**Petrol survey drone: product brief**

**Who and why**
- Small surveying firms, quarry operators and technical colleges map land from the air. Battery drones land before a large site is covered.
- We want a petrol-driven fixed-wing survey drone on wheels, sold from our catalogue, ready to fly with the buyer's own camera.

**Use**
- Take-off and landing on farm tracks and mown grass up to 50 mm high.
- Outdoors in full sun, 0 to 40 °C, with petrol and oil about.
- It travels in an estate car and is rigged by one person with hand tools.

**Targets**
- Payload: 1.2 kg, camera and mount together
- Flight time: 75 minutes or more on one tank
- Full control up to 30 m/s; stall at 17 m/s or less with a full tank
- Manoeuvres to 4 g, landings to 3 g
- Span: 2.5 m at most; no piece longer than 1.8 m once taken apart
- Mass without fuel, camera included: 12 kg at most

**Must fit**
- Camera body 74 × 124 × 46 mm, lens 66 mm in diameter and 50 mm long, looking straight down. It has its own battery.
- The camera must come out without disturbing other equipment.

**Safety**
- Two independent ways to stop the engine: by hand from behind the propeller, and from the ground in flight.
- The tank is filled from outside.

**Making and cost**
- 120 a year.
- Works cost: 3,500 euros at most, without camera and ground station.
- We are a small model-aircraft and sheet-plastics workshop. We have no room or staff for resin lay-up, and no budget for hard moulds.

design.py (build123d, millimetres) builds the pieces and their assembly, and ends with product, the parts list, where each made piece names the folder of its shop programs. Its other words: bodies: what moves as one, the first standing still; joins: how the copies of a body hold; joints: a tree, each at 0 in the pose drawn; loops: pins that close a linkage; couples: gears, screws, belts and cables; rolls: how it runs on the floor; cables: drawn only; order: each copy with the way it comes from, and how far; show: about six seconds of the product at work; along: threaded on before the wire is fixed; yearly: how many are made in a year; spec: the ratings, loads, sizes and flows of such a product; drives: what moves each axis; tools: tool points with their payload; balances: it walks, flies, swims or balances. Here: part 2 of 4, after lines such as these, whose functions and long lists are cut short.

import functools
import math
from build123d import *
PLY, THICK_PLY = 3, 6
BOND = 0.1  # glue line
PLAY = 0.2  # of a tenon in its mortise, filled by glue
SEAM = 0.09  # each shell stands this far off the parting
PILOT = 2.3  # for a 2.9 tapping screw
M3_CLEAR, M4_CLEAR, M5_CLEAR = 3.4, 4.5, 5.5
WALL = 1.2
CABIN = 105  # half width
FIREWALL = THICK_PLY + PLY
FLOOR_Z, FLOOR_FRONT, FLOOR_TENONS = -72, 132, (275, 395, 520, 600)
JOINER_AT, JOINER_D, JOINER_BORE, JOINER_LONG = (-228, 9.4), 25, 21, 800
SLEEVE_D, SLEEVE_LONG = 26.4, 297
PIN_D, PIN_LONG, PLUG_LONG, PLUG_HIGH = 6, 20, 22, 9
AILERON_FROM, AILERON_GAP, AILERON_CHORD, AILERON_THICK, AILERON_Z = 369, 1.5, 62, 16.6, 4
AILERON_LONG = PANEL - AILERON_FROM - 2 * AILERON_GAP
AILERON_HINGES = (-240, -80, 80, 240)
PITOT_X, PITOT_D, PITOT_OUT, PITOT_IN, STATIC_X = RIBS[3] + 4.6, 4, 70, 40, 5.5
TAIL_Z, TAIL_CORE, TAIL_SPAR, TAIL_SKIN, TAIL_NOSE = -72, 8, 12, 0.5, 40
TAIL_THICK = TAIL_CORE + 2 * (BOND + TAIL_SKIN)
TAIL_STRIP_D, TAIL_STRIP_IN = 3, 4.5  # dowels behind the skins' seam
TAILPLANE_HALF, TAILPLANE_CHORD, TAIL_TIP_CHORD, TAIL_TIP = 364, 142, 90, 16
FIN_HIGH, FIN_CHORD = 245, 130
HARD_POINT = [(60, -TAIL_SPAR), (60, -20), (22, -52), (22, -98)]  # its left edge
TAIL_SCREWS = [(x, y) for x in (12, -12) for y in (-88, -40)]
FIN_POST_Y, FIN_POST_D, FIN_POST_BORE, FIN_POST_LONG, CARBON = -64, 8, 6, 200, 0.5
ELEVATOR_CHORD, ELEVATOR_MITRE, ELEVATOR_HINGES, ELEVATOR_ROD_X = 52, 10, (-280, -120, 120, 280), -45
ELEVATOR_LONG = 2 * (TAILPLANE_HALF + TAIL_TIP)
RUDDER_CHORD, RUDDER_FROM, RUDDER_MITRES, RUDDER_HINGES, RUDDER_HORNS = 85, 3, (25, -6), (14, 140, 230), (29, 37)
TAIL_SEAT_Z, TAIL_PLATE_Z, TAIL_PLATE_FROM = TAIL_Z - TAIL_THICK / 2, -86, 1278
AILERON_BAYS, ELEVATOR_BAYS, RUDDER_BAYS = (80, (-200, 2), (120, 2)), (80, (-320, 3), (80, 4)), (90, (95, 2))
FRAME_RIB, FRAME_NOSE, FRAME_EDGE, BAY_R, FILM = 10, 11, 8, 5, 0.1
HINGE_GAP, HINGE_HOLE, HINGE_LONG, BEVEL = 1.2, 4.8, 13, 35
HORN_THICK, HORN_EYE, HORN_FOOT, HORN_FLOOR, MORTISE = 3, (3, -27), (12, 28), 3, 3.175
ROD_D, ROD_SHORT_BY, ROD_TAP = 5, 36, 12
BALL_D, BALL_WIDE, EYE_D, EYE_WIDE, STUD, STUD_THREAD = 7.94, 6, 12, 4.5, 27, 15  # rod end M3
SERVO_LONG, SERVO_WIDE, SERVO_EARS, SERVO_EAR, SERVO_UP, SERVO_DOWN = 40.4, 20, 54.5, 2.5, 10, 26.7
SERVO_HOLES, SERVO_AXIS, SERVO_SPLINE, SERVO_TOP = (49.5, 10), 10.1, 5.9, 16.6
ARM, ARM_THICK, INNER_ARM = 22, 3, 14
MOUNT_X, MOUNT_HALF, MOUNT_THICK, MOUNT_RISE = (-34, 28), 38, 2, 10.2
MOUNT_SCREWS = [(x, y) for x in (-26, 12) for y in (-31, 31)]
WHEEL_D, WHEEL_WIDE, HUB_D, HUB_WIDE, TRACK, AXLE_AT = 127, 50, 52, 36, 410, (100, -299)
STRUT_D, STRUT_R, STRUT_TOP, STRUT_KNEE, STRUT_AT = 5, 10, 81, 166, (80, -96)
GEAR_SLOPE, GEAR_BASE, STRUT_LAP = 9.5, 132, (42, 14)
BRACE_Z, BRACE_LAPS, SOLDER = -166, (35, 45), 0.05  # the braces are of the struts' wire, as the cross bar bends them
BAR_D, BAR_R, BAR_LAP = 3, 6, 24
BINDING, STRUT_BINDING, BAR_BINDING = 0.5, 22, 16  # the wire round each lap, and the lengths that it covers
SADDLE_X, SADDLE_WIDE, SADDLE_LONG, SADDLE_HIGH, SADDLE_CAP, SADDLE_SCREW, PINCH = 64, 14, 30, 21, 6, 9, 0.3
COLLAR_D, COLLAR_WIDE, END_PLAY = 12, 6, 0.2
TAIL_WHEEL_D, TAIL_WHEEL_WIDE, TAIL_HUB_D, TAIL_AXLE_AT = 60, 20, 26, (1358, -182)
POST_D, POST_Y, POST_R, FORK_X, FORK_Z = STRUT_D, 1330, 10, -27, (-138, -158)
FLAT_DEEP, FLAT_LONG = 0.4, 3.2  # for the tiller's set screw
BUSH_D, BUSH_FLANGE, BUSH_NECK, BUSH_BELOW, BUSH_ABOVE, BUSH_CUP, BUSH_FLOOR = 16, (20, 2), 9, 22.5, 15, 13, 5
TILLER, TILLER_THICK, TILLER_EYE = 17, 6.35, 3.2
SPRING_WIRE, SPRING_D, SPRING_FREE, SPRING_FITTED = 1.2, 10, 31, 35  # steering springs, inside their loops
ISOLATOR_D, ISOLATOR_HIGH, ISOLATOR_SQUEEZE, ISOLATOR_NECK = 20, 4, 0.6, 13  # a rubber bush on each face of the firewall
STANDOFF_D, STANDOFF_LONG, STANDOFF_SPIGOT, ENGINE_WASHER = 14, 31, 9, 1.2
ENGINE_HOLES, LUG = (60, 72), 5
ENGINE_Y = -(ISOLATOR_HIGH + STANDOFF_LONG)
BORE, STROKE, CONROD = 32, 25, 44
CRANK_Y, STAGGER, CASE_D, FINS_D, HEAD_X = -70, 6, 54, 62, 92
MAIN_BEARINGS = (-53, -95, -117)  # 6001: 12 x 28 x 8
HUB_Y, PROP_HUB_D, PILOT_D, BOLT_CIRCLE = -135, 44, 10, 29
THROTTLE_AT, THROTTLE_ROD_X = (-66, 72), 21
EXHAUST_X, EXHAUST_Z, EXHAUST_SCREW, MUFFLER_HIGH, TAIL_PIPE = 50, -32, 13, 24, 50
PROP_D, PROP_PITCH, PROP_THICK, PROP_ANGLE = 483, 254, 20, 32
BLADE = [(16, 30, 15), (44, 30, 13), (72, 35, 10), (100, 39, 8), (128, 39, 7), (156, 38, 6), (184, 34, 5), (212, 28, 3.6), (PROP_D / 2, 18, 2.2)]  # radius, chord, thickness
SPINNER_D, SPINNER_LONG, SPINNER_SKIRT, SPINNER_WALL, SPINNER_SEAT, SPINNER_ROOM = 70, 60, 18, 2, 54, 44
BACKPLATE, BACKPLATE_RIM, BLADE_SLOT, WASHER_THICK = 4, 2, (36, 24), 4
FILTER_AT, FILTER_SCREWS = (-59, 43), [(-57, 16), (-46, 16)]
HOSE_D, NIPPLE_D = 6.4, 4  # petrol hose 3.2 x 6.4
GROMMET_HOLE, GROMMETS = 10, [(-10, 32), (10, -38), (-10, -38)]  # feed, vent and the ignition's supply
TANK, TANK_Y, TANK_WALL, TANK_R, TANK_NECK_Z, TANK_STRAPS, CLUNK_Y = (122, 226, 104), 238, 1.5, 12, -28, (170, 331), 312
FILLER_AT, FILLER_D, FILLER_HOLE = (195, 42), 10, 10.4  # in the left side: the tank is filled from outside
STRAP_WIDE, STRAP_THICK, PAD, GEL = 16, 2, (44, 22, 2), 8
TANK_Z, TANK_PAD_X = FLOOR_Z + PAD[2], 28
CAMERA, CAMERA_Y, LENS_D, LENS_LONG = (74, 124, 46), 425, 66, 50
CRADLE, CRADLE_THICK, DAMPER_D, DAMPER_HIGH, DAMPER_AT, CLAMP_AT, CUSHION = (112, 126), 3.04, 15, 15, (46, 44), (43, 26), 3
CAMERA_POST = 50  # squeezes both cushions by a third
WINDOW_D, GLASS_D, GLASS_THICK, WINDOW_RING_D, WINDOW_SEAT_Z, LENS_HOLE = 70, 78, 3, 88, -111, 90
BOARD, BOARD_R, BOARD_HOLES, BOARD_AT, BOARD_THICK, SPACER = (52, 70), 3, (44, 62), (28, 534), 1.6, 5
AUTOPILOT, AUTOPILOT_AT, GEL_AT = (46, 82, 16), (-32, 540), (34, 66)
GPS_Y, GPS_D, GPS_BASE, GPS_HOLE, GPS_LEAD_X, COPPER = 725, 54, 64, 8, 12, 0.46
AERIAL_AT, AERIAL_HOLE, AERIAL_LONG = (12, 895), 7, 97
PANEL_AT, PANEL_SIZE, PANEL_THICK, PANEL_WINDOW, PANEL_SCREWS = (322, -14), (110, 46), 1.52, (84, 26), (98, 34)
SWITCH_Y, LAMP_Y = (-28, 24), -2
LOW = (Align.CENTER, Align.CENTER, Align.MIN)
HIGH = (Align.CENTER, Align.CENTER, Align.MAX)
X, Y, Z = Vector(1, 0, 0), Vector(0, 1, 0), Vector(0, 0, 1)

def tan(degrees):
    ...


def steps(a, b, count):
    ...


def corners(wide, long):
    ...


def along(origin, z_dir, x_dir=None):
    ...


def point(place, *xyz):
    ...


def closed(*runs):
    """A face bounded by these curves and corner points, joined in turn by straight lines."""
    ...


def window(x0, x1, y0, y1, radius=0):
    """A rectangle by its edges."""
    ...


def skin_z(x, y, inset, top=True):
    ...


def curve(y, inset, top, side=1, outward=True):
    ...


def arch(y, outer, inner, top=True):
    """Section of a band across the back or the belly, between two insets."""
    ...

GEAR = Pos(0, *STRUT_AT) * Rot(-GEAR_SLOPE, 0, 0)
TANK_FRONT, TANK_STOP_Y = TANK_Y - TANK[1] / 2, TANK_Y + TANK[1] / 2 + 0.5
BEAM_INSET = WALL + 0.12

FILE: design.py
def make_sleeve():
    with BuildPart() as sleeve:
        Cylinder(SLEEVE_D / 2, SLEEVE_LONG, align=LOW)
        Cylinder((JOINER_D + PLAY) / 2, JOINER_LONG / 2 - CABIN + PLAY, align=LOW, mode=Mode.SUBTRACT)
    return sleeve.part


def make_wing_plug():
    with BuildPart() as plug:
        with BuildSketch():
            SlotOverall(PLUG_LONG, PLUG_HIGH)
        extrude(amount=12)
        with BuildSketch():
            Trapezoid(16, 5, 70)  # goes in one way only
        extrude(amount=-8)
    return plug.part


def make_wing_socket():
    with BuildPart() as socket:
        with BuildSketch(Plane.XY.offset(-WALL - 2 * BOND)):
            SlotOverall(PLUG_LONG, PLUG_HIGH)
        extrude(amount=-12)
        with BuildSketch():
            Trapezoid(16.6, 5.4, 70)
        extrude(amount=-8.5, mode=Mode.SUBTRACT)
    return socket.part


def make_pitot():
    """The bore takes the total pressure; four side holes and a jacket round the bore take the static pressure to the second nipple."""
    body, ports = 8 - PITOT_IN, PITOT_OUT - 24
    with BuildPart() as pitot:
        revolve(turned([(PITOT_D / 2, body), (PITOT_D / 2, PITOT_OUT - 4), (1, PITOT_OUT)]), Axis.Z)
        with BuildSketch(Plane.XY.offset(body)):
            add(window(-3, STATIC_X + 3, -3, 3))
        extrude(amount=20)
        with Locations((0, 0, -PITOT_IN), (STATIC_X, 0, -PITOT_IN)):
            Cylinder(1.25, body + PITOT_IN, align=LOW)
        Hole(0.5)
        with BuildSketch(Plane.XY.offset(body + 2)):
            Circle(1.5)
            Circle(0.9, mode=Mode.SUBTRACT)
        extrude(amount=ports - body, mode=Mode.SUBTRACT)
        with Locations((0, 0, ports)), PolarLocations(PITOT_D / 2, 4):
            Cylinder(0.3, 1.6, rotation=(0, 90, 0), mode=Mode.SUBTRACT)
        with BuildSketch(Plane.XZ):
            add(window(1.2, STATIC_X + 0.5, body + 3, body + 4))
            add(window(STATIC_X - 0.5, STATIC_X + 0.5, -PITOT_IN, body + 4))
        extrude(amount=0.5, both=True, mode=Mode.SUBTRACT)
    return pitot.part


# ---------------------------------------------------------------- Tail (x along the span, y from the spar's rear face)


def tail_curve(x, depth, inset, side=1):
    """The elliptic nose of a tail skin, from the parting to where its flat begins."""
    a, b = TAIL_NOSE - inset, TAIL_THICK / 2 - inset
    plane = Plane((x, TAIL_NOSE - depth, 0), -Y, -X * side)
    return Edge.make_ellipse(a, b, plane, 0, 90)


def tail_section(x, depth, side):
    outer, inner = tail_curve(x, depth, 0, side), tail_curve(x, depth, TAIL_SKIN, side)
    return closed(outer, (x, 0, side * TAIL_THICK / 2), (x, 0, side * (TAIL_THICK / 2 - TAIL_SKIN)), inner.reversed())


TAILPLANE_PLAN = [(-TAILPLANE_HALF, TAIL_TIP_CHORD), (0, TAILPLANE_CHORD), (TAILPLANE_HALF, TAIL_TIP_CHORD)]
FIN_PLAN = [(0, FIN_CHORD), (FIN_HIGH, TAIL_TIP_CHORD)]
FIN_MORTISE = (-TAIL_CORE / 2 - 0.5, TAIL_CORE / 2 + 0.5, -2 * TAIL_SPAR - 0.5, 0.5 - TAIL_SPAR, 1.2)
TAILPLANE_HOLES = [*[(where, 5) for where in TAIL_SCREWS], ((0, FIN_POST_Y), FIN_POST_D + 1)]
FIN_ROOT_Z = TAIL_Z + TAIL_THICK / 2 + BOND
FIN_POST_IN = round(TAIL_PLATE_Z - THICK_PLY + FIN_POST_LONG - FIN_ROOT_Z, 1)


def tail_skin(plan, side):
    with BuildPart() as skin:
        loft([tail_section(x, depth, side) for x, depth in plan], ruled=True)
        split(bisect_by=Plane.XY.offset(side * SEAM), keep=Keep.TOP if side > 0 else Keep.BOTTOM)
    return skin.part


def make_tailplane_skin():
    with BuildPart() as skin:
        add(tail_skin(TAILPLANE_PLAN, 1))
        with BuildSketch():
            add(window(*FIN_MORTISE))
            for where, d in TAILPLANE_HOLES:
                with Locations(where):
                    Circle(d / 2)
        extrude(amount=TAIL_THICK, mode=Mode.SUBTRACT)
    return skin.part


def make_right_fin_skin():
    return tail_skin(FIN_PLAN, 1)


def make_left_fin_skin():
    return tail_skin(FIN_PLAN, -1)


def core_outline(plan):
    return [(plan[0][0], -TAIL_SPAR), *[(x, TAIL_NOSE - 2 - depth) for x, depth in plan], (plan[-1][0], -TAIL_SPAR)]


TAILPLANE_CORE = [*HARD_POINT[:3], *core_outline([(HARD_POINT[3][0], TAILPLANE_CHORD - 4), TAILPLANE_PLAN[2]])[1:]]
FIN_CORE = core_outline(FIN_PLAN)
FIN_CORE[1:1] = [(x, FIN_POST_Y + TAIL_SPAR + side * FIN_POST_D / 2) for x, side in ((0, 1), (FIN_POST_IN, 1), (FIN_POST_IN, -1), (0, -1))]  # a slot for the post


def core(outline):
    with BuildPart() as foam:
        with BuildSketch():
            Polygon(*outline, align=None)
        extrude(amount=TAIL_CORE / 2, both=True)
    return foam.part


def make_tailplane_core():
    return core(TAILPLANE_CORE)


def make_fin_core():
    return core(FIN_CORE)


def make_hard_point():
    with BuildPart() as block:
        with BuildSketch():
            Polygon(*HARD_POINT[::-1], *[(-x, y) for x, y in HARD_POINT], align=None)
            add(window(-TAIL_CORE / 2 - BOND, TAIL_CORE / 2 + BOND, -2 * TAIL_SPAR - BOND, 0), mode=Mode.SUBTRACT)
        extrude(amount=TAIL_CORE / 2, both=True)
        with Locations(*TAIL_SCREWS):
            Hole(M4_CLEAR / 2)
        with Locations((0, FIN_POST_Y)):
            Hole((FIN_POST_D + PLAY) / 2)
    return block.part


def tail_spar(x0, x1, thick, hinges):
    with BuildPart() as spar:
        with Locations(((x0 + x1) / 2, -TAIL_SPAR / 2, 0)):
            Box(x1 - x0, TAIL_SPAR, thick)
        with Locations(*[along((x, 0, 0), Y) for x in hinges]):
            Hole(HINGE_HOLE / 2)
    return spar.part


TAILPLANE_SPAR = (-TAILPLANE_HALF, TAILPLANE_HALF, TAIL_CORE - 2 * CARBON, ELEVATOR_HINGES)
FIN_SPAR = (-TAIL_CORE - TAIL_SKIN, FIN_HIGH, TAIL_CORE, RUDDER_HINGES)  # its foot is a tongue in the hard point


def make_tailplane_spar():
    return tail_spar(*TAILPLANE_SPAR)


def make_fin_spar():
    return tail_spar(*FIN_SPAR)


TAILPLANE_STRIP, FIN_STRIP = (2, TAILPLANE_HALF), (2, FIN_HIGH)


def tail_strip_place(root, tip):
    """A nose strip starts 2 from the root; root and tip are rows of a plan."""
    return along((root[0], TAIL_STRIP_IN - root[1], 0), (tip[0] - root[0], root[1] - tip[1], 0)) * Pos(0, 0, 2)


def make_carbon_strip():
    with BuildPart() as strip:
        Box(2 * TAILPLANE_HALF, TAIL_SPAR, CARBON, align=(Align.CENTER, Align.MAX, Align.MAX))
    return strip.part


def make_tail_tip():
    def outline(x, depth, thick):
        nose = Edge.make_ellipse(TAIL_NOSE, thick / 2, Plane((x, TAIL_NOSE - depth, 0), -Y, -X), -90, 90)
        return closed(nose, (x, 0, thick / 2), (x, 0, -thick / 2))

    with BuildPart() as tip:
        loft([outline(TAIL_TIP * math.sin(a), TAIL_TIP_CHORD - 30 * (1 - math.cos(a)), TAIL_THICK * (0.15 + 0.85 * math.cos(a))) for a in steps(0, 1.35, 4)])
    return tip.part


# ---------------------------------------------------------------- Control surfaces (x along the hinge, y aft from it) and links

AILERON_WEDGE, ELEVATOR_WEDGE, RUDDER_WEDGE = (AILERON_CHORD, AILERON_THICK), (ELEVATOR_CHORD, TAIL_THICK), (RUDDER_CHORD, TAIL_THICK)
ELEVATOR_HORN_X = ELEVATOR_ROD_X + (BALL_WIDE + HORN_THICK) / 2
RUDDER_ENDS = (RUDDER_FROM, FIN_HIGH + TAIL_TIP)


def wedge(depth, thick):
    """Section of a control surface: a bevelled nose and a straight taper."""
    half = [(HINGE_GAP, 3), (round(HINGE_GAP + (thick / 2 - 3) * tan(BEVEL), 1), thick / 2), (depth, 1)]
    return [(y, -z) for y, z in half] + half[::-1]


def wedge_angle(section):
    (y0, z0), (y1, z1) = wedge(*section)[1:3]
    return math.degrees(math.atan2(z1 - z0, y1 - y0))


def horn_place(section, x, flipped=False):
    """A horn stands square to the face opposite."""
    return Pos(x, 0, 0) * Rot(0, 180 * flipped, 0) * Rot(-wedge_angle(section), 0, 0)


def bay_edges(section, bays):
    """The openings of a frame, square to the face opposite its first horn."""
    pitch, *rows = bays
    middles = [first + k * pitch for first, count in rows for k in range(count)]
    return [(x - (pitch - FRAME_RIB) / 2, x + (pitch - FRAME_RIB) / 2, FRAME_NOSE, section[0] - FRAME_EDGE) for x in middles]


def mitred_strip(outline, ends, mitres, horns):
    with BuildPart() as strip:
        with BuildSketch(Plane.YZ.offset(ends[0] - 1)):
            Polygon(*outline, align=None)
        extrude(amount=ends[1] - ends[0] + 2)
        for x, mitre, keep in zip(ends, mitres, (Keep.TOP, Keep.BOTTOM)):
            split(bisect_by=Plane((x, 0, 0), z_dir=(1, -tan(mitre), 0)), keep=keep)
        for place in horns:
            with BuildSketch(Plane(place).offset(HORN_FLOOR)):
                with Locations((0, sum(HORN_FOOT) / 2)):
                    SlotCenterToCenter(HORN_FOOT[1] - HORN_FOOT[0], MORTISE, rotation=90)
            extrude(amount=-20, mode=Mode.SUBTRACT)
    return strip.part


def control_surface(section, ends, mitres, hinges, horns, bays):
    with BuildPart() as frame:
        add(mitred_strip(wedge(*section), ends, mitres, horns))
        with Locations(*[along((x, HINGE_GAP, 0), Y) for x in hinges]):
            Cylinder(HINGE_HOLE / 2, HINGE_LONG, align=LOW, mode=Mode.SUBTRACT)
        with BuildSketch(Plane(horn_place(section, 0))):
            for edges in bay_edges(section, bays):
                add(window(*edges, BAY_R))
        extrude(amount=section[1], both=True, mode=Mode.SUBTRACT)
    return frame.part


def make_film(section, ends, mitres, hinges, horns, bays):
    """Ironed onto both faces of a frame, round its trailing edge."""
    inner = wedge(*section)[1:5]
    outer = [(y + FILM * (y == section[0]), z + math.copysign(FILM, z)) for y, z in inner]
    return mitred_strip(outer + inner[::-1], ends, mitres, horns)


AILERON_HORN, ELEVATOR_HORN = horn_place(AILERON_WEDGE, 0), horn_place(ELEVATOR_WEDGE, ELEVATOR_HORN_X)
RUDDER_HORN = [horn_place(RUDDER_WEDGE, x, k) for k, x in enumerate(RUDDER_HORNS)]
AILERON = (AILERON_WEDGE, (-AILERON_LONG / 2, AILERON_LONG / 2), (0, 0), AILERON_HINGES, [AILERON_HORN], AILERON_BAYS)
ELEVATOR = (ELEVATOR_WEDGE, (-ELEVATOR_LONG / 2, ELEVATOR_LONG / 2), (ELEVATOR_MITRE, -ELEVATOR_MITRE), ELEVATOR_HINGES, [ELEVATOR_HORN], ELEVATOR_BAYS)
RUDDER = (RUDDER_WEDGE, RUDDER_ENDS, RUDDER_MITRES, RUDDER_HINGES, RUDDER_HORN, RUDDER_BAYS)


def make_aileron():
    return control_surface(*AILERON)


def make_elevator():
    return control_surface(*ELEVATOR)


def make_rudder():
    return control_surface(*RUDDER)


def make_horn():
    (front, rear), (y, z) = HORN_FOOT, HORN_EYE
    with BuildPart() as horn:
        with BuildSketch() as outline:
            Polygon((front, HORN_FLOOR), (front, -11), (y - 6, z + 2), (y - 4, z - 5), (y + 4, z - 5), (rear, -8), (rear, HORN_FLOOR), align=None)
            fillet(outline.vertices().filter_by_position(Axis.Y, -50, -1), 4)
            with Locations(HORN_EYE):
                Circle(1.5, mode=Mode.SUBTRACT)
        extrude(amount=HORN_THICK / 2, both=True)
    return horn.part


def make_hinge_fork():
    with BuildPart() as fork:
        Sphere(2.3)
        with Locations(along((0, -HINGE_GAP, 0), -Y)):
            Cylinder((HINGE_HOLE - BOND) / 2, HINGE_LONG - HINGE_GAP, align=LOW)
        Box(1.6, 4.6, 6, mode=Mode.SUBTRACT)
        Cylinder(0.6, 2, rotation=(0, 90, 0))
    return fork.part


def make_hinge_tongue():
    with BuildPart() as tongue:
        with BuildSketch(Plane.YZ):
            Circle(1.9)
            add(window(0, 3, -1.4, 1.4))
            Circle(0.65, mode=Mode.SUBTRACT)
        extrude(amount=0.7, both=True)
        with Locations(along((0, 2.6, 0), Y)):
            Cylinder((HINGE_HOLE - BOND) / 2, HINGE_LONG - 2.6, align=LOW)
    return tongue.part


def make_pushrod(length):
    with BuildPart() as rod:
        Cylinder(ROD_D / 2, length)
        with Locations(Pos(0, 0, length / 2), Pos(0, 0, -length / 2) * Rot(180, 0, 0)):
            Hole(1.5, ROD_TAP)
    return rod.part


def make_rod_end_body():
    with BuildPart() as body:
        Cylinder(EYE_D / 2, EYE_WIDE, rotation=(90, 0, 0))
        fillet(body.edges().filter_by(GeomType.CIRCLE), 0.7)
        with BuildSketch(Plane.XZ):
            Polygon((0, -5), (0, -STUD), (1.15, -STUD), (1.5, 0.5 - STUD), (1.5, STUD_THREAD - STUD), (1.75, -5), align=None)
        revolve(axis=Axis.Z)
        Sphere(BALL_D / 2 + 0.03, mode=Mode.SUBTRACT)
    return body.part


def make_rod_end_ball():
    with BuildPart() as ball:
        Sphere(BALL_D / 2)
        Box(BALL_D, BALL_WIDE, BALL_D, mode=Mode.INTERSECT)
        Cylinder(1.5, 2 * BALL_WIDE, rotation=(90, 0, 0), mode=Mode.SUBTRACT)
    return ball.part


SERVO_MID = SERVO_AXIS - SERVO_LONG / 2
SERVO_LEAD = (SERVO_AXIS, 0, 4 - SERVO_DOWN)
SERVO_SCREWS = [Pos(SERVO_MID + x, y, SERVO_EAR) for x, y in corners(*SERVO_HOLES)]


def make_servo_case():
    with BuildPart() as case:
        with BuildSketch(Plane.XY.offset(-SERVO_DOWN)), Locations((SERVO_MID, 0)):
            RectangleRounded(SERVO_LONG, SERVO_WIDE, 1)
        extrude(amount=SERVO_UP + SERVO_DOWN)
        with BuildSketch(), Locations((SERVO_MID, 0)):  # ears, with their grommets and eyelets
            RectangleRounded(SERVO_EARS, SERVO_WIDE, 1.6)
            with Locations(*corners(*SERVO_HOLES)):
                Circle(1.6, mode=Mode.SUBTRACT)
        extrude(amount=SERVO_EAR)
        with BuildSketch(Plane.XY.offset(SERVO_UP)):
            Circle(6.5)
            with Locations((-8, 0)):
                Circle(5)
        extrude(amount=1.6)
        with Locations((0, 0, SERVO_UP + 1.6)):
            Hole(SERVO_SPLINE / 2 + 0.05, 8)
    return case.part


def servo_output(double):
    """The spline with its clamped aluminium arm and screw."""
    with BuildPart() as output:
        with Locations((0, 0, SERVO_TOP)):
            Cylinder(SERVO_SPLINE / 2, SERVO_TOP - SERVO_UP + 6.3, align=HIGH)
            Cylinder(4.5, SERVO_TOP - SERVO_UP - 1.8, align=HIGH)
            Cylinder(2.7, 1.6, align=LOW)
        with BuildSketch(Plane.XY.offset(SERVO_TOP - ARM_THICK)):
            with Locations((0 if double else ARM / 2, 0)):
                SlotCenterToCenter(ARM * (2 if double else 1), 7)
            with Locations(*[(x, 0) for x in ((ARM, INNER_ARM, -INNER_ARM, -ARM) if double else (ARM,))]):
                Circle(1.5, mode=Mode.SUBTRACT)
        extrude(amount=ARM_THICK)
    return output.part


def make_servo_output():
    return servo_output(False)


def make_rudder_servo_output():
    return servo_output(True)


IN_MOUNT = along((0, -SERVO_MID, MOUNT_RISE), X, Y)


def make_servo_mount():
    """Holds a servo on its side; under the wing it is the cover too."""
    with BuildPart() as mount:
        with BuildSketch():
            add(window(*MOUNT_X, -MOUNT_HALF, MOUNT_HALF, 4))
            add(window(SERVO_TOP - ARM_THICK - 1, SERVO_TOP + 1, -22, 22, 2), mode=Mode.SUBTRACT)
            with Locations(*MOUNT_SCREWS):
                Circle(M3_CLEAR / 2, mode=Mode.SUBTRACT)
        extrude(amount=-MOUNT_THICK)
        with BuildSketch():
            for side in (1, -1):
                add(window(-11, 0, side * (SERVO_LONG / 2 + 0.3), side * 29.5, 1))
        extrude(amount=2 * MOUNT_RISE)
        with Locations(*[IN_MOUNT * place for place in SERVO_SCREWS]):
            Cylinder(PILOT / 2, 30, mode=Mode.SUBTRACT)
    return mount.part


# ---------------------------------------------------------------- Landing gear


def bent_wire(points, d, radius):
    """Wire through these corner points, bent on one radius."""
    points, edges = [Vector(p) for p in points], []
    start = points[0]
    for before, corner, after in zip(points, points[1:], points[2:]):
        u, v = (corner - before).normalized(), (after - corner).normalized()
        reach = radius * tan(u.get_angle(v) / 2)
        edges += [Edge.make_line(start, corner - u * reach), Edge.make_tangent_arc(corner - u * reach, u, corner + v * reach)]
        start = corner + v * reach
    with BuildPart() as wire:
        with BuildSketch(Plane(points[0], z_dir=points[1] - points[0])):
            Circle(d / 2)
        sweep(path=Wire([*edges, Edge.make_line(start, points[-1])]))
    return wire.part


def across(left):
    """A wire's points on the left side, from the middle out, and their mirror image."""
    return [Vector(-p.X, p.Y, p.Z) for p in left[::-1]] + left


def square_to(way, hint):
    return (hint - way * hint.dot(way)).normalized()


AXLE_END = TRACK / 2 + HUB_WIDE / 2 + END_PLAY + COLLAR_WIDE + 2
FRONT_TOP, REAR_TOP, KNEE = point(GEAR, STRUT_TOP, 0, 0), point(GEAR, STRUT_TOP, GEAR_BASE, 0), Vector(STRUT_KNEE, *AXLE_AT)
FRONT_LEG = (KNEE - FRONT_TOP).normalized()
LAP = [KNEE - FRONT_LEG * back + square_to(FRONT_LEG, Y) * (STRUT_D + SOLDER) for back in STRUT_LAP]
REAR_LEG = (LAP[0] - REAR_TOP).normalized()
FRONT_STRUT = across([FRONT_TOP, KNEE, Vector(AXLE_END, *AXLE_AT)])
REAR_STRUT = across([REAR_TOP, *LAP])
LINK_ENDS = [top + leg * ((BRACE_Z - top.Z) / leg.Z) + square_to(leg, Y * way) * (STRUT_D + SOLDER) for top, leg, way in ((FRONT_TOP, FRONT_LEG, 1), (REAR_TOP, REAR_LEG, -1))]
STRUT_LINK = [LINK_ENDS[0] + FRONT_LEG * BRACE_LAPS[0], *LINK_ENDS, LINK_ENDS[1] + REAR_LEG * BRACE_LAPS[1]]
LINK_WAY = (LINK_ENDS[1] - LINK_ENDS[0]).normalized()
BAR_SIDE = square_to(LINK_WAY, -Z)  # the cross bar lies under the braces, so that its pull shears the laps and doesn't peel them
BAR_END = (LINK_ENDS[0] + LINK_ENDS[1]) / 2 + BAR_SIDE * ((STRUT_D + BAR_D) / 2 + SOLDER)
CROSS_BAR = across([BAR_END, BAR_END - LINK_WAY * BAR_LAP])
BUSH_TOP, POST_THREAD = TAIL_PLATE_Z - THICK_PLY + BUSH_FLOOR, 8.5
POST_TOP = BUSH_TOP + POST_THREAD
TAIL_LEG = [(0, POST_Y, POST_TOP), (0, POST_Y, FORK_Z[0]), (FORK_X, POST_Y + 12, FORK_Z[1]), (FORK_X, *TAIL_AXLE_AT), (TAIL_WHEEL_WIDE / 2 + COLLAR_WIDE + 2, *TAIL_AXLE_AT)]
TILLER_Z = TAIL_PLATE_Z - THICK_PLY - BUSH_BELOW - END_PLAY - TILLER_THICK / 2


def make_front_strut():
    return bent_wire(FRONT_STRUT, STRUT_D, STRUT_R)


def make_rear_strut():
    return bent_wire(REAR_STRUT, STRUT_D, STRUT_R)


def make_left_link():
    return bent_wire(STRUT_LINK, STRUT_D, STRUT_R)


def make_right_link():
    with BuildPart() as link:
        add(make_left_link())
        mirror(about=Plane.YZ, mode=Mode.REPLACE)
    return link.part


def make_cross_bar():
    return bent_wire(CROSS_BAR, BAR_D, BAR_R)


def make_tail_leg():
    """The tiller's set screw stands in a flat, whose face takes the steering and whose ends take the tail's weight."""
    with BuildPart() as leg:
        add(bent_wire(TAIL_LEG, POST_D, POST_R))
        with Locations((0, POST_Y + POST_D / 2, TILLER_Z)):
            Box(POST_D, 2 * FLAT_DEEP, FLAT_LONG, mode=Mode.SUBTRACT)
    return leg.part


def make_binding(a, b, length):
    """Copper wire wound close round a lap of two wires of diameter a and b, drawn as a sleeve"""
    apart = (a + b) / 2 + SOLDER
    lean = (a - b) / 2 / apart

    def band(off):
        first, second = a / 2 + off, b / 2 + off
        touch = lambda x, r, side: (x + r * lean, side * r * math.sqrt(1 - lean**2))
        return closed(Edge.make_three_point_arc(touch(0, first, 1), (-first, 0), touch(0, first, -1)), Edge.make_three_point_arc(touch(apart, second, -1), (apart + second, 0), touch(apart, second, 1)))

    with BuildPart() as binding:
        with BuildSketch():
            add(band(BINDING))
            add(band(0.01), mode=Mode.SUBTRACT)
        extrude(amount=length / 2, both=True)
    return binding.part


def saddle(high):
    """Half of a clamp round a strut; the halves stay PINCH off the middle, so that the screws squeeze the wire."""
    with BuildPart() as block:
        with BuildSketch(Plane.XY.offset(PINCH)):
            RectangleRounded(SADDLE_WIDE, SADDLE_LONG, 3)
            with Locations((0, SADDLE_SCREW), (0, -SADDLE_SCREW)):
                Circle(M4_CLEAR / 2, mode=Mode.SUBTRACT)
        extrude(amount=high - PINCH)
        Cylinder(STRUT_D / 2, 2 * SADDLE_WIDE, rotation=(0, 90, 0), mode=Mode.SUBTRACT)
    return block.part


def make_saddle():
    return saddle(SADDLE_HIGH)


def make_saddle_cap():
    return saddle(SADDLE_CAP)


def tyre(d, wide, rim):
    with BuildPart() as part:
        with BuildSketch(Plane.XZ):
            with BuildLine():
                Bezier((rim / 2, -0.34 * wide), (0.58 * rim, -0.56 * wide), (d / 2, -0.62 * wide), (d / 2, 0))
                Bezier((d / 2, 0), (d / 2, 0.62 * wide), (0.58 * rim, 0.56 * wide), (rim / 2, 0.34 * wide))
                Line((rim / 2, 0.34 * wide), (rim / 2, -0.34 * wide))
            make_face()
        revolve(axis=Axis.Z)
    return part.part


def hub(d, wide, axle):
    with BuildPart() as part:
        Cylinder(d / 2, wide * 0.94)
        with Locations((0, 0, wide / 2), (0, 0, -wide / 2)):
            Cylinder(d / 2 - 2.5, wide / 3, mode=Mode.SUBTRACT)
        Cylinder(axle + 1, wide)
        with PolarLocations(d * 0.33, 5):
            Hole(d * 0.07)
        Hole(axle / 2 + 0.05)
    return part.part


def make_tyre():
    return tyre(WHEEL_D, WHEEL_WIDE, HUB_D)


def make_hub():
    return hub(HUB_D, HUB_WIDE, STRUT_D)


def make_tail_tyre():
    return tyre(TAIL_WHEEL_D, TAIL_WHEEL_WIDE, TAIL_HUB_D)


def make_tail_hub():
    return hub(TAIL_HUB_D, TAIL_WHEEL_WIDE, POST_D)


def make_collar(bore):
    with BuildPart() as collar:
        Cylinder(COLLAR_D / 2, COLLAR_WIDE)
        chamfer(collar.edges().filter_by(GeomType.CIRCLE), 0.4)
        Hole(bore / 2 + 0.02)
        Cylinder(1.5, COLLAR_D, rotation=(0, 90, 0), align=LOW, mode=Mode.SUBTRACT)
    return collar.part


# Radius and height from the flange's seat
BUSH = [(BUSH_NECK / 2 - 0.5, -BUSH_BELOW), (BUSH_NECK / 2, 0.5 - BUSH_BELOW), (BUSH_NECK / 2, -BUSH_FLANGE[1]), (BUSH_FLANGE[0] / 2, -BUSH_FLANGE[1]), (BUSH_FLANGE[0] / 2, 0), (BUSH_D / 2, 0), (BUSH_D / 2, BUSH_ABOVE - 0.5), (BUSH_D / 2 - 0.5, BUSH_ABOVE)]
BUSH_BORE = POST_D + 0.1


def turned(profile):
    """Section of a solid of revolution about z, from the (radius, z) of its outside."""
    return closed((0, 0, profile[0][1]), *[(r, 0, z) for r, z in profile], (0, 0, profile[-1][1]))


def make_tail_bush():
    """The post's nut lies on the floor of a cup that takes its socket."""
    with BuildPart() as bush:
        revolve(turned(BUSH), Axis.Z)
        with Locations((0, 0, BUSH_ABOVE)):
            CounterBoreHole(BUSH_BORE / 2, BUSH_CUP / 2, BUSH_ABOVE - BUSH_FLOOR)
    return bush.part


def make_tiller():
    with BuildPart() as tiller:
        with BuildSketch():
            SlotCenterToCenter(2 * TILLER, 8)
            Circle(7)
        extrude(amount=TILLER_THICK / 2, both=True)
        Hole(BUSH_BORE / 2)
        with Locations((TILLER, 0), (-TILLER, 0)):
            Hole(TILLER_EYE / 2)
        Cylinder(1.5, 8, rotation=(-90, 0, 0), align=LOW, mode=Mode.SUBTRACT)
    return tiller.part


SPRING_R = (SPRING_D - SPRING_WIRE) / 2
SPRING_LOOPS = (3.6, 3.6 + SPRING_FITTED - 2 * SPRING_R + SPRING_WIRE)  # their middles, from the tiller's eye


def make_steering_spring():
    """Along z from the tiller's eye, with a full loop at each end; its coils are drawn as a tube"""
    ends = (SPRING_LOOPS[0] + SPRING_R, SPRING_LOOPS[1] - SPRING_R)
    with BuildPart() as spring:
        with BuildSketch(Plane.XY.offset(ends[0])):
            Circle(SPRING_D / 2)
            Circle(SPRING_D / 2 - SPRING_WIRE, mode=Mode.SUBTRACT)
        extrude(amount=ends[1] - ends[0])
        with Locations(*[(0, 0, z) for z in ends]):
            Box(2 * SPRING_R, SPRING_WIRE + 0.2, SPRING_WIRE + 0.2)
        with Locations(*[(0, 0, z) for z in SPRING_LOOPS]):
            Torus(SPRING_R, SPRING_WIRE / 2, rotation=(0, 90, 0))
    return spring.part


# ---------------------------------------------------------------- Engine, propeller and fuel

FORWARD = along((0, 0, 0), -Y, X)  # z forward along the thrust line
CYLINDER_BASE = CASE_D / 2
PIN_X = math.sqrt(CONROD**2 - (STROKE / 2) ** 2)  # of a piston at half stroke
PROP_BOLTS = [(BOLT_CIRCLE / 2 * math.cos(a), BOLT_CIRCLE / 2 * math.sin(a)) for a in steps(math.pi / 4, 7 * math.pi / 4, 3)]
PILOT_LONG = BACKPLATE + PROP_THICK + WASHER_THICK + 2
HALL_AT = (0, -117, -24)
CARB_NIPPLE = (8, THROTTLE_AT[0] + 12, 85)


def make_crankcase():
    with BuildPart() as case:
        with BuildSketch(Plane.XZ.offset(-ENGINE_Y)):  # back plate with four lugs
            Circle(CASE_D / 2)
            for x, z in corners(*ENGINE_HOLES)[:2]:
                SlotCenterPoint((0, 0), (x, z), 14)
            with Locations(*corners(*ENGINE_HOLES)):
                Circle(M5_CLEAR / 2, mode=Mode.SUBTRACT)
        extrude(amount=LUG)
        with BuildSketch():
            Polygon((0, ENGINE_Y - LUG), (0, -122), (16, -122), (17.5, -120), (18, -106), (CASE_D / 2, -94), (CASE_D / 2, ENGINE_Y - LUG), align=None)
        revolve(axis=Axis.Y)
        for side in (1, -1):  # cylinder decks
            with Locations((side * (CYLINDER_BASE - 10), CRANK_Y + side * STAGGER, 0)):
                Box(20, 44, 44)
        with BuildSketch(Plane.XY.offset(15)), Locations((0, THROTTLE_AT[0])):  # reed block
            RectangleRounded(26, 34, 6)
        extrude(amount=39)
        with Locations(HALL_AT):  # Hall sensor
            Box(10, 10, 14, align=(Align.CENTER, Align.CENTER, Align.MIN))
        with BuildSketch():  # crank chamber, bearing seats and shaft way
            front, rear = MAIN_BEARINGS[2], MAIN_BEARINGS[0]
            Polygon((0, rear + 9), (0, -123), (6.1, -123), (6.1, front), (14, front), (14, front + 8), (11, front + 8), (11, MAIN_BEARINGS[1]), (14, MAIN_BEARINGS[1]), (14, -86), (23, -86), (23, rear - 1), (14, rear - 1), (14, rear + 8), (11, rear + 8), (11, rear + 9), align=None)
        revolve(axis=Axis.Y, mode=Mode.SUBTRACT)
        with Locations(*[along((0, CRANK_Y + side * STAGGER, 0), X * side) for side in (1, -1)]):
            Cylinder(BORE / 2 + 0.5, 40, align=LOW, mode=Mode.SUBTRACT)
        with Locations((0, THROTTLE_AT[0], 0)):
            Cylinder(7, 60, align=LOW, mode=Mode.SUBTRACT)
    return case.part


def make_cylinder():
    """Along x from the crank's axis."""
    with BuildPart() as cylinder:
        with BuildSketch(Plane.YZ.offset(CYLINDER_BASE)):
            RectangleRounded(44, 44, 6)
        extrude(amount=4)
        with BuildSketch(Plane.YZ.offset(CYLINDER_BASE + 4)), Locations(*corners(34, 34)):  # base screws
            Circle(3)
        extrude(amount=3)
        with BuildSketch():  # barrel, head and cooling fins
            Polygon((CYLINDER_BASE, 0), (HEAD_X, 0), (HEAD_X, 10), (HEAD_X - 8, 17), (HEAD_X - 14, 20), (CYLINDER_BASE, 20), align=None)
            for k, short in enumerate((5, 2, 0, 0, 0, 0, 0, 0, 1, 3, 6, 11)):
                add(window(38 + 4.5 * k, 39.6 + 4.5 * k, 5, FINS_D / 2 - short))
        revolve(axis=Axis.X)
        with Locations((EXHAUST_X, 0, EXHAUST_Z)):
            Box(17, 36, 18, align=LOW)
            Box(10, 14, 24, align=LOW, mode=Mode.SUBTRACT)
            with Locations((0, EXHAUST_SCREW), (0, -EXHAUST_SCREW)):
                Cylinder(2, 10, align=LOW, mode=Mode.SUBTRACT)
        with BuildSketch():  # bore, chamber and plug hole
            top = STROKE / 2 + CONROD + 14.6
            Polygon((0, 0), (HEAD_X, 0), (HEAD_X, 5), (top + 8, 5), (top + 4, 11), (top, 12), (top, BORE / 2), (0, BORE / 2), align=None)
        revolve(axis=Axis.X, mode=Mode.SUBTRACT)
    return cylinder.part

def make_spark_plug():
    with BuildPart() as plug:
        revolve(turned([(5, -11), (5, 0), (6.5, 0), (6.5, 2), (4, 2), (4, 26)]), Axis.Z)
        with BuildSketch(Plane.XY.offset(2)):
            RegularPolygon(7, 6, major_radius=False)
        extrude(amount=5)
    return plug.part


CAP_LEAD = (HEAD_X + 28, -28)


def make_plug_cap():
    with BuildPart() as cap:
        with Locations(along((HEAD_X + 7, 0, 0), X)):
            Cylinder(6.5, 27, align=LOW)
        fillet(cap.edges().sort_by(Axis.X)[-1], 3)
        with Locations((CAP_LEAD[0], 0, 0)):
            Cylinder(5, -CAP_LEAD[1], align=HIGH)
        with Locations(along((HEAD_X, 0, 0), X)):
            Cylinder(3.88, 26, align=LOW, mode=Mode.SUBTRACT)  # grips the plug
    return cap.part


def make_crankshaft():
    with BuildPart() as crank:
        for y0, y1, r in ((MAIN_BEARINGS[0] + 8, -55, 5.99), (-55, -60.5, 20), (-67.5, -72.5, 20), (-79.5, -85, 20), (-85, -123, 5.99), (-122.2, HUB_Y, PROP_HUB_D / 2), (HUB_Y, HUB_Y - PILOT_LONG, PILOT_D / 2 - 0.02)):
            with Locations(along((0, y0, 0), -Y)):
                Cylinder(r, y0 - y1, align=LOW)
        with Locations(*[along((0, CRANK_Y + side * STAGGER, side * STROKE / 2), Y) for side in (1, -1)]):
            Cylinder(5, 9)
        with Locations(PROP):
            with Locations(*PROP_BOLTS):
                Hole(2.5, 10)
            with Locations((0, 0, PILOT_LONG)):
                Hole(2.5, 14)
    return crank.part


def make_main_bearing():
    with BuildPart() as bearing:
        Cylinder(14, 8)
        Hole(6)
        with BuildSketch(Plane.XY.offset(4), Plane.XY.offset(-4)):
            Circle(12)
            Circle(8, mode=Mode.SUBTRACT)
        extrude(amount=0.4, both=True, mode=Mode.SUBTRACT)
    return bearing.part


def make_conrod():
    with BuildPart() as rod:
        with BuildSketch():
            add(window(0, CONROD, -3.5, 3.5))
            Circle(8.5)
            Circle(5.03, mode=Mode.SUBTRACT)
            with Locations((CONROD, 0)):
                Circle(6.5)
                Circle(4.03, mode=Mode.SUBTRACT)
        extrude(amount=3.3, both=True)
    return rod.part


def make_piston():
    """With its pin, which lies along y."""
    with BuildPart() as piston:
        with BuildSketch():
            Polygon((-9, BORE / 2 - 2), (11, BORE / 2 - 2), (11, 0), (14, 0), (14, BORE / 2 - 0.04), (-9, BORE / 2 - 0.04), align=None)
        revolve(axis=Axis.X)
        Cylinder(4, BORE - 3, rotation=(90, 0, 0))
        with Locations((0, 9, 0), (0, -9, 0)):
            Cylinder(6, 10.8, rotation=(90, 0, 0))
    return piston.part


def make_carburettor():
    """About its throttle shaft, which lies along x."""
    with BuildPart() as carb:
        with Locations((0, 0, -18)):
            Box(26, 34, 26, align=LOW)
        fillet(carb.edges().filter_by(Axis.Z), 3)
        with Locations((0, 0, 8)):
            Cone(9, 11, 6, align=LOW)
        with BuildSketch(Plane.YZ.offset(-13)), Locations((0, -6)):  # pump and metering covers
            RectangleRounded(30, 22, 6)
        extrude(amount=-9)
        with BuildSketch(Plane.YZ.offset(-22)), Locations((0, -6)), Locations(*corners(20, 13)):
            Circle(2.5)
        extrude(amount=-3)
        with BuildSketch(Plane.XZ.offset(17)), Locations((-5, -9), (5, -9)):  # mixture needles
            Circle(2.5)
        extrude(amount=9)
        with Locations((CARB_NIPPLE[0], CARB_NIPPLE[1] - THROTTLE_AT[0], 8)):
            Cylinder(NIPPLE_D / 2, CARB_NIPPLE[2] - THROTTLE_AT[1] - 8, align=LOW)
        Cylinder(7, 60, mode=Mode.SUBTRACT)
        with Locations(along((-11, 0, 0), X)):
            Cylinder(2.03, 30, align=LOW, mode=Mode.SUBTRACT)
    return carb.part


def make_throttle():
    lever = THROTTLE_ROD_X - BALL_WIDE / 2
    with BuildPart() as throttle:
        with Locations(along((-10.8, 0, 0), X)):
            Cylinder(2, lever + 10.8, align=LOW)
        Cylinder(6.8, 0.8, rotation=(45, 0, 0))  # butterfly, half open
        with BuildSketch(Plane.YZ.offset(lever)):
            with Locations((0, -ARM / 2)):
                SlotCenterToCenter(ARM, 8, rotation=90)
            with Locations((0, -ARM)):
                Circle(1.5, mode=Mode.SUBTRACT)
        extrude(amount=-ARM_THICK)
    return throttle.part


def make_muffler():
    """From the middle of the exhaust flange."""
    outlet = along((-2, 0, 6 - MUFFLER_HIGH), (0.6, 0, -0.8))
    with BuildPart() as muffler:
        with Locations((-12, 0, -MUFFLER_HIGH / 2)):
            Box(48, 36, MUFFLER_HIGH)
        fillet(muffler.edges().filter_by(Axis.Y), 6)
        with Locations(outlet):
            Cylinder(5.5, TAIL_PIPE, align=LOW)
        with Locations((-14, 0, -MUFFLER_HIGH / 2)):
            Box(38, 18, MUFFLER_HIGH - 6, mode=Mode.SUBTRACT)
        with Locations(outlet):
            Cylinder(4.5, TAIL_PIPE, align=LOW, mode=Mode.SUBTRACT)
        Box(10, 14, 8, mode=Mode.SUBTRACT)
        with Locations((0, EXHAUST_SCREW), (0, -EXHAUST_SCREW)):
            Hole(M4_CLEAR / 2)
    return muffler.part


# Radius and height from the firewall's face. The spigot goes through both rubber bushes, so that the bolt draws up on metal and the engine stays on if they tear
STANDOFF_FOOT, STANDOFF_EDGE = -FIREWALL - ISOLATOR_HIGH, 0.5
STANDOFF = [
    (STANDOFF_SPIGOT / 2 - STANDOFF_EDGE, STANDOFF_FOOT),
    (STANDOFF_SPIGOT / 2, STANDOFF_FOOT + STANDOFF_EDGE),
    (STANDOFF_SPIGOT / 2, ISOLATOR_HIGH),
    (ISOLATOR_D / 2, ISOLATOR_HIGH),
    (ISOLATOR_D / 2, ISOLATOR_HIGH + 2),
    (STANDOFF_D / 2, ISOLATOR_HIGH + 5),
    (STANDOFF_D / 2, -ENGINE_Y - STANDOFF_EDGE),
    (STANDOFF_D / 2 - STANDOFF_EDGE, -ENGINE_Y),
]


def make_standoff():
    with BuildPart() as standoff:
        revolve(turned(STANDOFF), Axis.Z)
        Hole(M5_CLEAR / 2)
    return standoff.part


def make_isolator():
    """As it is free; the bolt squeezes its flange by ISOLATOR_SQUEEZE."""
    neck, top = 0.2 - FIREWALL / 2, ISOLATOR_HIGH + ISOLATOR_SQUEEZE
    with BuildPart() as rubber:
        revolve(turned([(ISOLATOR_NECK / 2, neck), (ISOLATOR_NECK / 2, 0), (ISOLATOR_D / 2, 0), (ISOLATOR_D / 2, top)]), Axis.Z)
        Hole(STANDOFF_SPIGOT / 2)
    return rubber.part


DAMPER_THREAD, DAMPER_STUD, DAMPER_PLATE = 4, 10, 1.5  # a bonded rubber buffer with a stud at each end


def make_damper_stud():
    thread_r, plate_r = DAMPER_THREAD / 2, DAMPER_D / 2 - 0.3
    with BuildPart() as plate:
        revolve(turned([(thread_r - 0.5, -DAMPER_STUD), (thread_r, 0.5 - DAMPER_STUD), (thread_r, 0), (plate_r, 0), (plate_r, DAMPER_PLATE)]), Axis.Z)
    return plate.part


def make_damper_rubber():
    with BuildPart() as rubber:
        with Locations((0, 0, DAMPER_HIGH / 2)):
            Cylinder(DAMPER_D / 2, DAMPER_HIGH - 2 * DAMPER_PLATE)
    return rubber.part


PROP = Pos(0, HUB_Y, 0) * FORWARD * Rot(0, 0, PROP_ANGLE)


def blade_section(r, wide, thick):
    twist = math.degrees(math.atan(PROP_PITCH / (2 * math.pi * r))) * min(1, (r / 90) ** 1.2)
    plane = Plane((r, 0, PROP_THICK / 2), Y, X).rotated((twist, 0, 0))
    back = [(wide / 2, 0), (wide / 2, 0.8 * thick), (-0.1 * wide, 0.75 * thick), (-wide / 2, 0.3 - thick / 4)]
    face = [(-wide / 2, -0.3 - thick / 4), (-0.1 * wide, -0.55 * thick), (wide / 2, -0.6 * thick), (wide / 2, 0)]
    return closed(*[Edge.make_bezier(*[plane.from_local_coords(p) for p in side]) for side in (back, face)])


def make_propeller():
    with BuildPart() as blade:
        loft([blade_section(*row) for row in BLADE])
    with BuildPart() as propeller:
        Cylinder(PROP_HUB_D / 2 + 1, PROP_THICK, align=LOW)
        with PolarLocations(0, 2):
            add(blade.part)
        Hole(PILOT_D / 2)
        with Locations(*PROP_BOLTS):
            Hole(2.6)
    return propeller.part


SPIGOT_R = SPINNER_D / 2 - SPINNER_WALL
BACKPLATE_PROFILE = [(SPINNER_D / 2, 0), (SPINNER_D / 2, BACKPLATE_RIM), (SPIGOT_R - 0.03, BACKPLATE_RIM), (SPIGOT_R - 0.03, BACKPLATE - 0.5), (SPIGOT_R - 0.53, BACKPLATE)]
WASHER_PROFILE = [(PROP_HUB_D / 2, 0), (PROP_HUB_D / 2, WASHER_THICK - 1), (PROP_HUB_D / 2 - 1, WASHER_THICK)]


def hub_disc(profile):
    with BuildPart() as disc:
        revolve(turned(profile), Axis.Z)
        Hole(PILOT_D / 2)
        with Locations(*PROP_BOLTS):
            Hole(M5_CLEAR / 2)
    return disc.part


def make_backplate():
    return hub_disc(BACKPLATE_PROFILE)


def make_prop_washer():
    return hub_disc(WASHER_PROFILE)


SPINNER_TIP_R, SPINNER_FLOOR_R, SPINNER_SCREW_HEAD = 7, 18, 9.5
SPINNER_INSIDE = [(SPIGOT_R, 0), (SPIGOT_R, SPINNER_SKIRT + 4), (30, 32), (SPINNER_FLOOR_R + 5, SPINNER_ROOM - 1), (SPINNER_FLOOR_R, SPINNER_ROOM + 3)]


def make_spinner():
    with BuildPart() as spinner:
        with BuildSketch(Plane.XZ):
            with BuildLine():
                Polyline((SPINNER_TIP_R, SPINNER_LONG), (0, SPINNER_LONG), (0, SPINNER_INSIDE[-1][1]), *SPINNER_INSIDE[::-1], (SPINNER_D / 2, 0), (SPINNER_D / 2, SPINNER_SKIRT))
                TangentArc((SPINNER_D / 2, SPINNER_SKIRT), (SPINNER_TIP_R, SPINNER_LONG), tangent=(0, 1))
            make_face()
        revolve(axis=Axis.Z)
        with Locations((0, 0, SPINNER_LONG)):
            CounterBoreHole(M5_CLEAR / 2, SPINNER_SCREW_HEAD / 2, SPINNER_LONG - SPINNER_SEAT)
        Box(2 * SPINNER_D, BLADE_SLOT[0], BLADE_SLOT[1], align=LOW, mode=Mode.SUBTRACT)
    return spinner.part


FILTER_NIPPLES = [(FILTER_AT[0] + x, -17, FILTER_AT[1] + 24) for x in (5, -5)]


def make_fuel_filter():
    with BuildPart() as can:
        with BuildSketch(Plane.XZ):
            add(window(FILTER_SCREWS[0][0] - 6, FILTER_SCREWS[1][0] + 5, FILTER_SCREWS[0][1] - 6, FILTER_AT[1], 4))
            with Locations(*FILTER_SCREWS):
                Circle(1.6, mode=Mode.SUBTRACT)
        extrude(amount=2)
        with Locations(Pos(FILTER_AT[0], 0, FILTER_AT[1]) * FORWARD):
            add(revolve(turned([(18, 0), (18, 27), (15, 31), (5, 32), (5, 34)]), Axis.Z, mode=Mode.PRIVATE))
        with Locations(*FILTER_NIPPLES):
            Cylinder(NIPPLE_D / 2, 14, align=HIGH)
    return can.part


TANK_PIPES = [(x, TANK_FRONT - 24, TANK_NECK_Z) for x in (-6, 6)]  # pickup and vent
TANK_ELBOW, FILLER_NIPPLE = (36, *FILLER_AT), -24


def make_tank():
    """With its stopper, two brass pipes and the elbow of the filling hose."""
    with BuildPart() as tank:
        with Locations((0, TANK_Y, TANK_Z + TANK[2] / 2)):
            Box(*TANK)
        fillet(tank.edges(), TANK_R)
        with BuildPart(mode=Mode.SUBTRACT) as room:
            with Locations((0, TANK_Y, TANK_Z + TANK[2] / 2)):
                Box(*[size - 2 * TANK_WALL for size in TANK])
            fillet(room.edges(), TANK_R - TANK_WALL)
        with Locations(along((0, TANK_FRONT + 1, TANK_NECK_Z), -Y)):
            Cylinder(14, 15, align=LOW)
        with Locations((TANK_ELBOW[0] - 16, FILLER_AT[0], TANK_Z + TANK[2] - TANK_WALL)):
            Cylinder(6, 14, align=LOW)
        for place, long in ((along(TANK_ELBOW, -X), 16), *[(along(at, Y), 40) for at in TANK_PIPES]):
            with Locations(place):
                Cylinder(NIPPLE_D / 2, long, align=LOW)
                Cylinder(1.5, long, align=LOW, mode=Mode.SUBTRACT)
        with Locations((TANK_ELBOW[0] - 16, FILLER_AT[0], TANK_Z + TANK[2] - TANK_WALL)):
            Cylinder(2, 12, align=LOW, mode=Mode.SUBTRACT)
    return tank.part


def make_filler():
    """From the skin. The fuel pump's probe pushes it open; its inside is not drawn"""
    with BuildPart() as valve:
        revolve(turned([(NIPPLE_D / 2, FILLER_NIPPLE), (NIPPLE_D / 2, -14), (FILLER_D / 2, -14), (FILLER_D / 2, 0), (8, 0), (8, 1), (6.5, 2.5)]), Axis.Z)
        with Locations((0, 0, 2.5)):
            CounterBoreHole(1.25, 3, 8)
    return valve.part


def make_clunk():
    with BuildPart() as clunk:
        revolve(turned([(NIPPLE_D / 2, 0), (NIPPLE_D / 2, 7), (6, 8), (6, 22), (4, 24)]), Axis.Z)
        Hole(1.2)
    return clunk.part


def make_grommet():
    with BuildPart() as grommet:
        r = GROMMET_HOLE / 2
        revolve(turned([(r + 1.5, -FIREWALL - 1.5), (r + 1.5, -FIREWALL), (r, -FIREWALL), (r, 0), (r + 1.5, 0), (r + 1.5, 1.5)]), Axis.Z)
        Hole(HOSE_D / 2)
    return grommet.part


# ---------------------------------------------------------------- Camera and avionics


def make_strap(wide, high, radius, plate=PLY):
    """A hook-and-loop strap round something of this size and the plate under it."""
    with BuildPart() as strap:
        with BuildSketch(Plane.XZ) as loop:
            add(window(-wide / 2 - STRAP_THICK, wide / 2 + STRAP_THICK, -plate - STRAP_THICK, high + STRAP_THICK))
            add(window(-wide / 2, wide / 2, -plate, high), mode=Mode.SUBTRACT)
            fillet(loop.vertices().group_by(Axis.Y)[-1], radius + STRAP_THICK)
            fillet([v for v in loop.vertices() if abs(v.Y - high) < 0.01 and abs(abs(v.X) - wide / 2) < 0.01], radius)
        extrude(amount=STRAP_WIDE / 2, both=True)
    return strap.part


def make_unit(size, radius=2):
    """A cased electronic unit or a battery pack."""
    with BuildPart() as unit:
        Box(*size, align=LOW)
        fillet(unit.edges().filter_by(Axis.Y), radius)
    return unit.part


def make_autopilot():
    wide, long, high = AUTOPILOT
    with BuildPart() as autopilot:
        with BuildSketch():
            RectangleRounded(wide, long, 8)
        extrude(amount=high)
        chamfer(autopilot.edges().group_by(Axis.Z)[-1], 1.5)
        with BuildSketch(Plane.XY.offset(high)), GridLocations(24, 14, 2, 5):  # sockets
            Rectangle(11, 4.5)
        extrude(amount=-0.8, mode=Mode.SUBTRACT)
    return autopilot.part


def make_gel_pad():
    with BuildPart() as pad:
        Box(GEL, GEL, GEL, align=HIGH)
    return pad.part


AERIAL_STUD = 9


def make_aerial():
    """From the skin."""
    with BuildPart() as aerial:
        revolve(turned([(3, -AERIAL_STUD), (3, 0), (5, 0), (5, 3), (4.5, 4), (4.5, 20), (3, 24), (2.5, AERIAL_LONG - 2), (1.5, AERIAL_LONG)]), Axis.Z)
    return aerial.part


def make_pad():
    with BuildPart() as pad:
        with BuildSketch():
            RectangleRounded(*PAD[:2], 3)
        extrude(amount=PAD[2] / 2, both=True)
    return pad.part


def make_board():
    with BuildPart() as board:
        with BuildSketch():
            RectangleRounded(*BOARD, BOARD_R)
            with Locations(*corners(*BOARD_HOLES)):
                Circle(1.6, mode=Mode.SUBTRACT)
        extrude(amount=BOARD_THICK)
    return board.part


def make_spacer():
    with BuildPart() as spacer:
        Cylinder(3, SPACER, align=LOW)
        Hole(1.6)
    return spacer.part


CRADLE_Z = FLOOR_Z + DAMPER_HIGH + CRADLE_THICK
CAMERA_Z, CLAMP_Z = CRADLE_Z + (CAMERA_POST - CAMERA[2]) / 2, CRADLE_Z + CAMERA_POST + PLY
CLAMP_SCREWS = corners(2 * CLAMP_AT[0], 2 * CLAMP_AT[1])


def make_cradle():
    with BuildPart() as cradle:
        with BuildSketch():
            RectangleRounded(CRADLE[0] - 2, CRADLE[1], 8)
            Circle(LENS_D / 2 + 1, mode=Mode.SUBTRACT)
            with Locations(*corners(2 * DAMPER_AT[0], 2 * DAMPER_AT[1]), *CLAMP_SCREWS):
                Circle(M4_CLEAR / 2, mode=Mode.SUBTRACT)
            with Locations((0, 49), (0, -49)):
                SlotOverall(64, 14, mode=Mode.SUBTRACT)
        extrude(amount=CRADLE_THICK / 2, both=True)
    return cradle.part


def make_camera_post():
    with BuildPart() as post:
        with BuildSketch():
            RegularPolygon(3.5, 6, major_radius=False, rotation=30)
        extrude(amount=CAMERA_POST)
        with Locations(Pos(0, 0, CAMERA_POST), Rot(180, 0, 0)):
            Hole(2, 10)
    return post.part


def make_cushion():
    with BuildPart() as cushion:
        with BuildSketch():
            RectangleRounded(CAMERA[0] + 4, CAMERA[1] - 30, 6)
            Circle(LENS_D / 2 + 0.2, mode=Mode.SUBTRACT)
        extrude(amount=CUSHION / 2, both=True)
    return cushion.part


def make_camera_clamp():
    with BuildPart() as clamp:
        with BuildSketch():
            RectangleRounded(2 * CLAMP_AT[0] + 16, CAMERA[1] - 30, 14)
            Circle(25, mode=Mode.SUBTRACT)
            with Locations(*CLAMP_SCREWS):
                Circle(M4_CLEAR / 2, mode=Mode.SUBTRACT)
        extrude(amount=PLY / 2, both=True)
    return clamp.part


def make_camera():
    with BuildPart() as camera:
        Box(*CAMERA, align=LOW)
        fillet(camera.edges().filter_by(Axis.X), 6)
        revolve(turned([(LENS_D / 2 - 2, -LENS_LONG), (LENS_D / 2, 2 - LENS_LONG), (LENS_D / 2, -32), (LENS_D / 2 - 1, -31), (LENS_D / 2 - 1, -12), (LENS_D / 2, -11), (LENS_D / 2, 0)]), Axis.Z)
        with Locations((0, 0, -LENS_LONG)):
            Cone(LENS_D / 2 - 5, 16, 5, align=LOW, mode=Mode.SUBTRACT)
        with BuildSketch(Plane.YZ.offset(CAMERA[0] / 2)), Locations((-44, 28), (44, 28)):  # dials
            Circle(9)
        extrude(amount=4)
    return camera.part


def make_window_ring():
    with BuildPart() as ring:
        loft([arch(y, BEAM_INSET, 20, False) for y in steps(CAMERA_Y - 60, CAMERA_Y + 60, 4)])
        with Locations((0, CAMERA_Y, WINDOW_SEAT_Z + GLASS_THICK + 1)):
            Cylinder(WINDOW_RING_D / 2, 20, align=HIGH, mode=Mode.INTERSECT)
            CounterBoreHole(WINDOW_D / 2, GLASS_D / 2 + 1, GLASS_THICK + 1)
    return ring.part


def make_window_gasket():
    with BuildPart() as gasket:
        with BuildSketch():
            Circle(GLASS_D / 2 + 0.7)
            Circle(WINDOW_D / 2, mode=Mode.SUBTRACT)
        extrude(amount=0.5, both=True)
    return gasket.part


def make_glass():
    with BuildPart() as glass:
        Cylinder(GLASS_D / 2, GLASS_THICK, align=LOW)
    return glass.part


GPS_Z = round(skin_z(0, GPS_Y - GPS_BASE / 2, 0) + 2)


def make_gps_base():
    with BuildPart() as base:
        with Locations((0, GPS_Y, GPS_Z)):
            Cylinder(GPS_BASE / 2, 30, align=HIGH)
            with Locations((-GPS_LEAD_X, 0)):
                Hole(GPS_HOLE / 2)
        with BuildSketch(Plane.XY.offset(GPS_Z - 1.6)), Locations((0, GPS_Y)):
            Circle(GPS_BASE / 2 - 2.4)
        extrude(amount=-30, mode=Mode.SUBTRACT)
        back = lambda y: closed(curve(y, -BOND, True, -1, False), curve(y, -BOND, True), (CABIN, y, -40), (-CABIN, y, -40))
        loft([back(y) for y in steps(GPS_Y - 45, GPS_Y + 45, 4)], mode=Mode.SUBTRACT)
    return base.part


def make_ground_plate():
    with BuildPart() as plate:
        with BuildSketch():
            Circle(GPS_BASE / 2)
            with Locations((-GPS_LEAD_X, 0)):
                Circle(GPS_HOLE / 2, mode=Mode.SUBTRACT)
        extrude(amount=COPPER / 2, both=True)
    return plate.part


def make_gps():
    with BuildPart() as gps:
        Cylinder(GPS_D / 2, 15, align=LOW)
        fillet(gps.edges().sort_by(Axis.Z)[-1], 8)
    return gps.part


def make_switch_panel():
    with BuildPart() as panel:
        with BuildSketch():
            RectangleRounded(*PANEL_SIZE, 5)
            with Locations(*corners(*PANEL_SCREWS)):
                Circle(M3_CLEAR / 2, mode=Mode.SUBTRACT)
            with Locations(*[(y, 0) for y in (*SWITCH_Y, LAMP_Y)]):
                Circle(3.1, mode=Mode.SUBTRACT)
        extrude(amount=PANEL_THICK / 2, both=True)
    return panel.part


SWITCH_DEEP = 17


def make_switch():
    """From the panel's back."""
    with BuildPart() as switch:
        Box(15, 18, SWITCH_DEEP - 4, align=HIGH)
        with Locations((0, 0, 4 - SWITCH_DEEP)), GridLocations(9, 10, 2, 2):
            Box(0.8, 3, 4, align=HIGH)
        revolve(turned([(3, 0), (3, 7), (1.3, 7), (1.7, 17), (0.8, 18)]), Axis.Z)
    return switch.part


def make_lamp():
    with BuildPart() as lamp:
        revolve(turned([(4, -12), (4, 0), (3, 0), (3, 5), (2.4, 5), (2.4, 6.5), (1.2, 7.7)]), Axis.Z)
    return lamp.part


# ---------------------------------------------------------------- Standard parts


def screw(d, length, head, high, key, dome=0.0):
    with BuildPart() as part:
        crown = [(head / 2, high * 0.3), (head * 0.42, high * 0.75), (head / 2 - dome, high)] if dome else [(head / 2, 0.9 * high), (0.45 * head, high)]
        revolve(turned([(0.38 * d, -length), (d / 2, 0.12 * d - length), (d / 2, 0), (head / 2, 0), *crown]), Axis.Z)
        with BuildSketch(Plane.XY.offset(high)):
            RegularPolygon(key / 2, 6, major_radius=False)
        extrude(amount=-0.55 * high, mode=Mode.SUBTRACT)
    return part.part


def make_cap_screw(d, length):
    """ISO 4762"""
    return screw(d, length, {3: 5.5, 4: 7, 5: 8.5}[d], d, {3: 2.5, 4: 3, 5: 4}[d])


def make_button_screw(d, length):
    """ISO 7380"""
    return screw(d, length, 1.9 * d, 0.55 * d, {3: 2, 4: 2.5, 5: 3}[d], 0.45 * d)
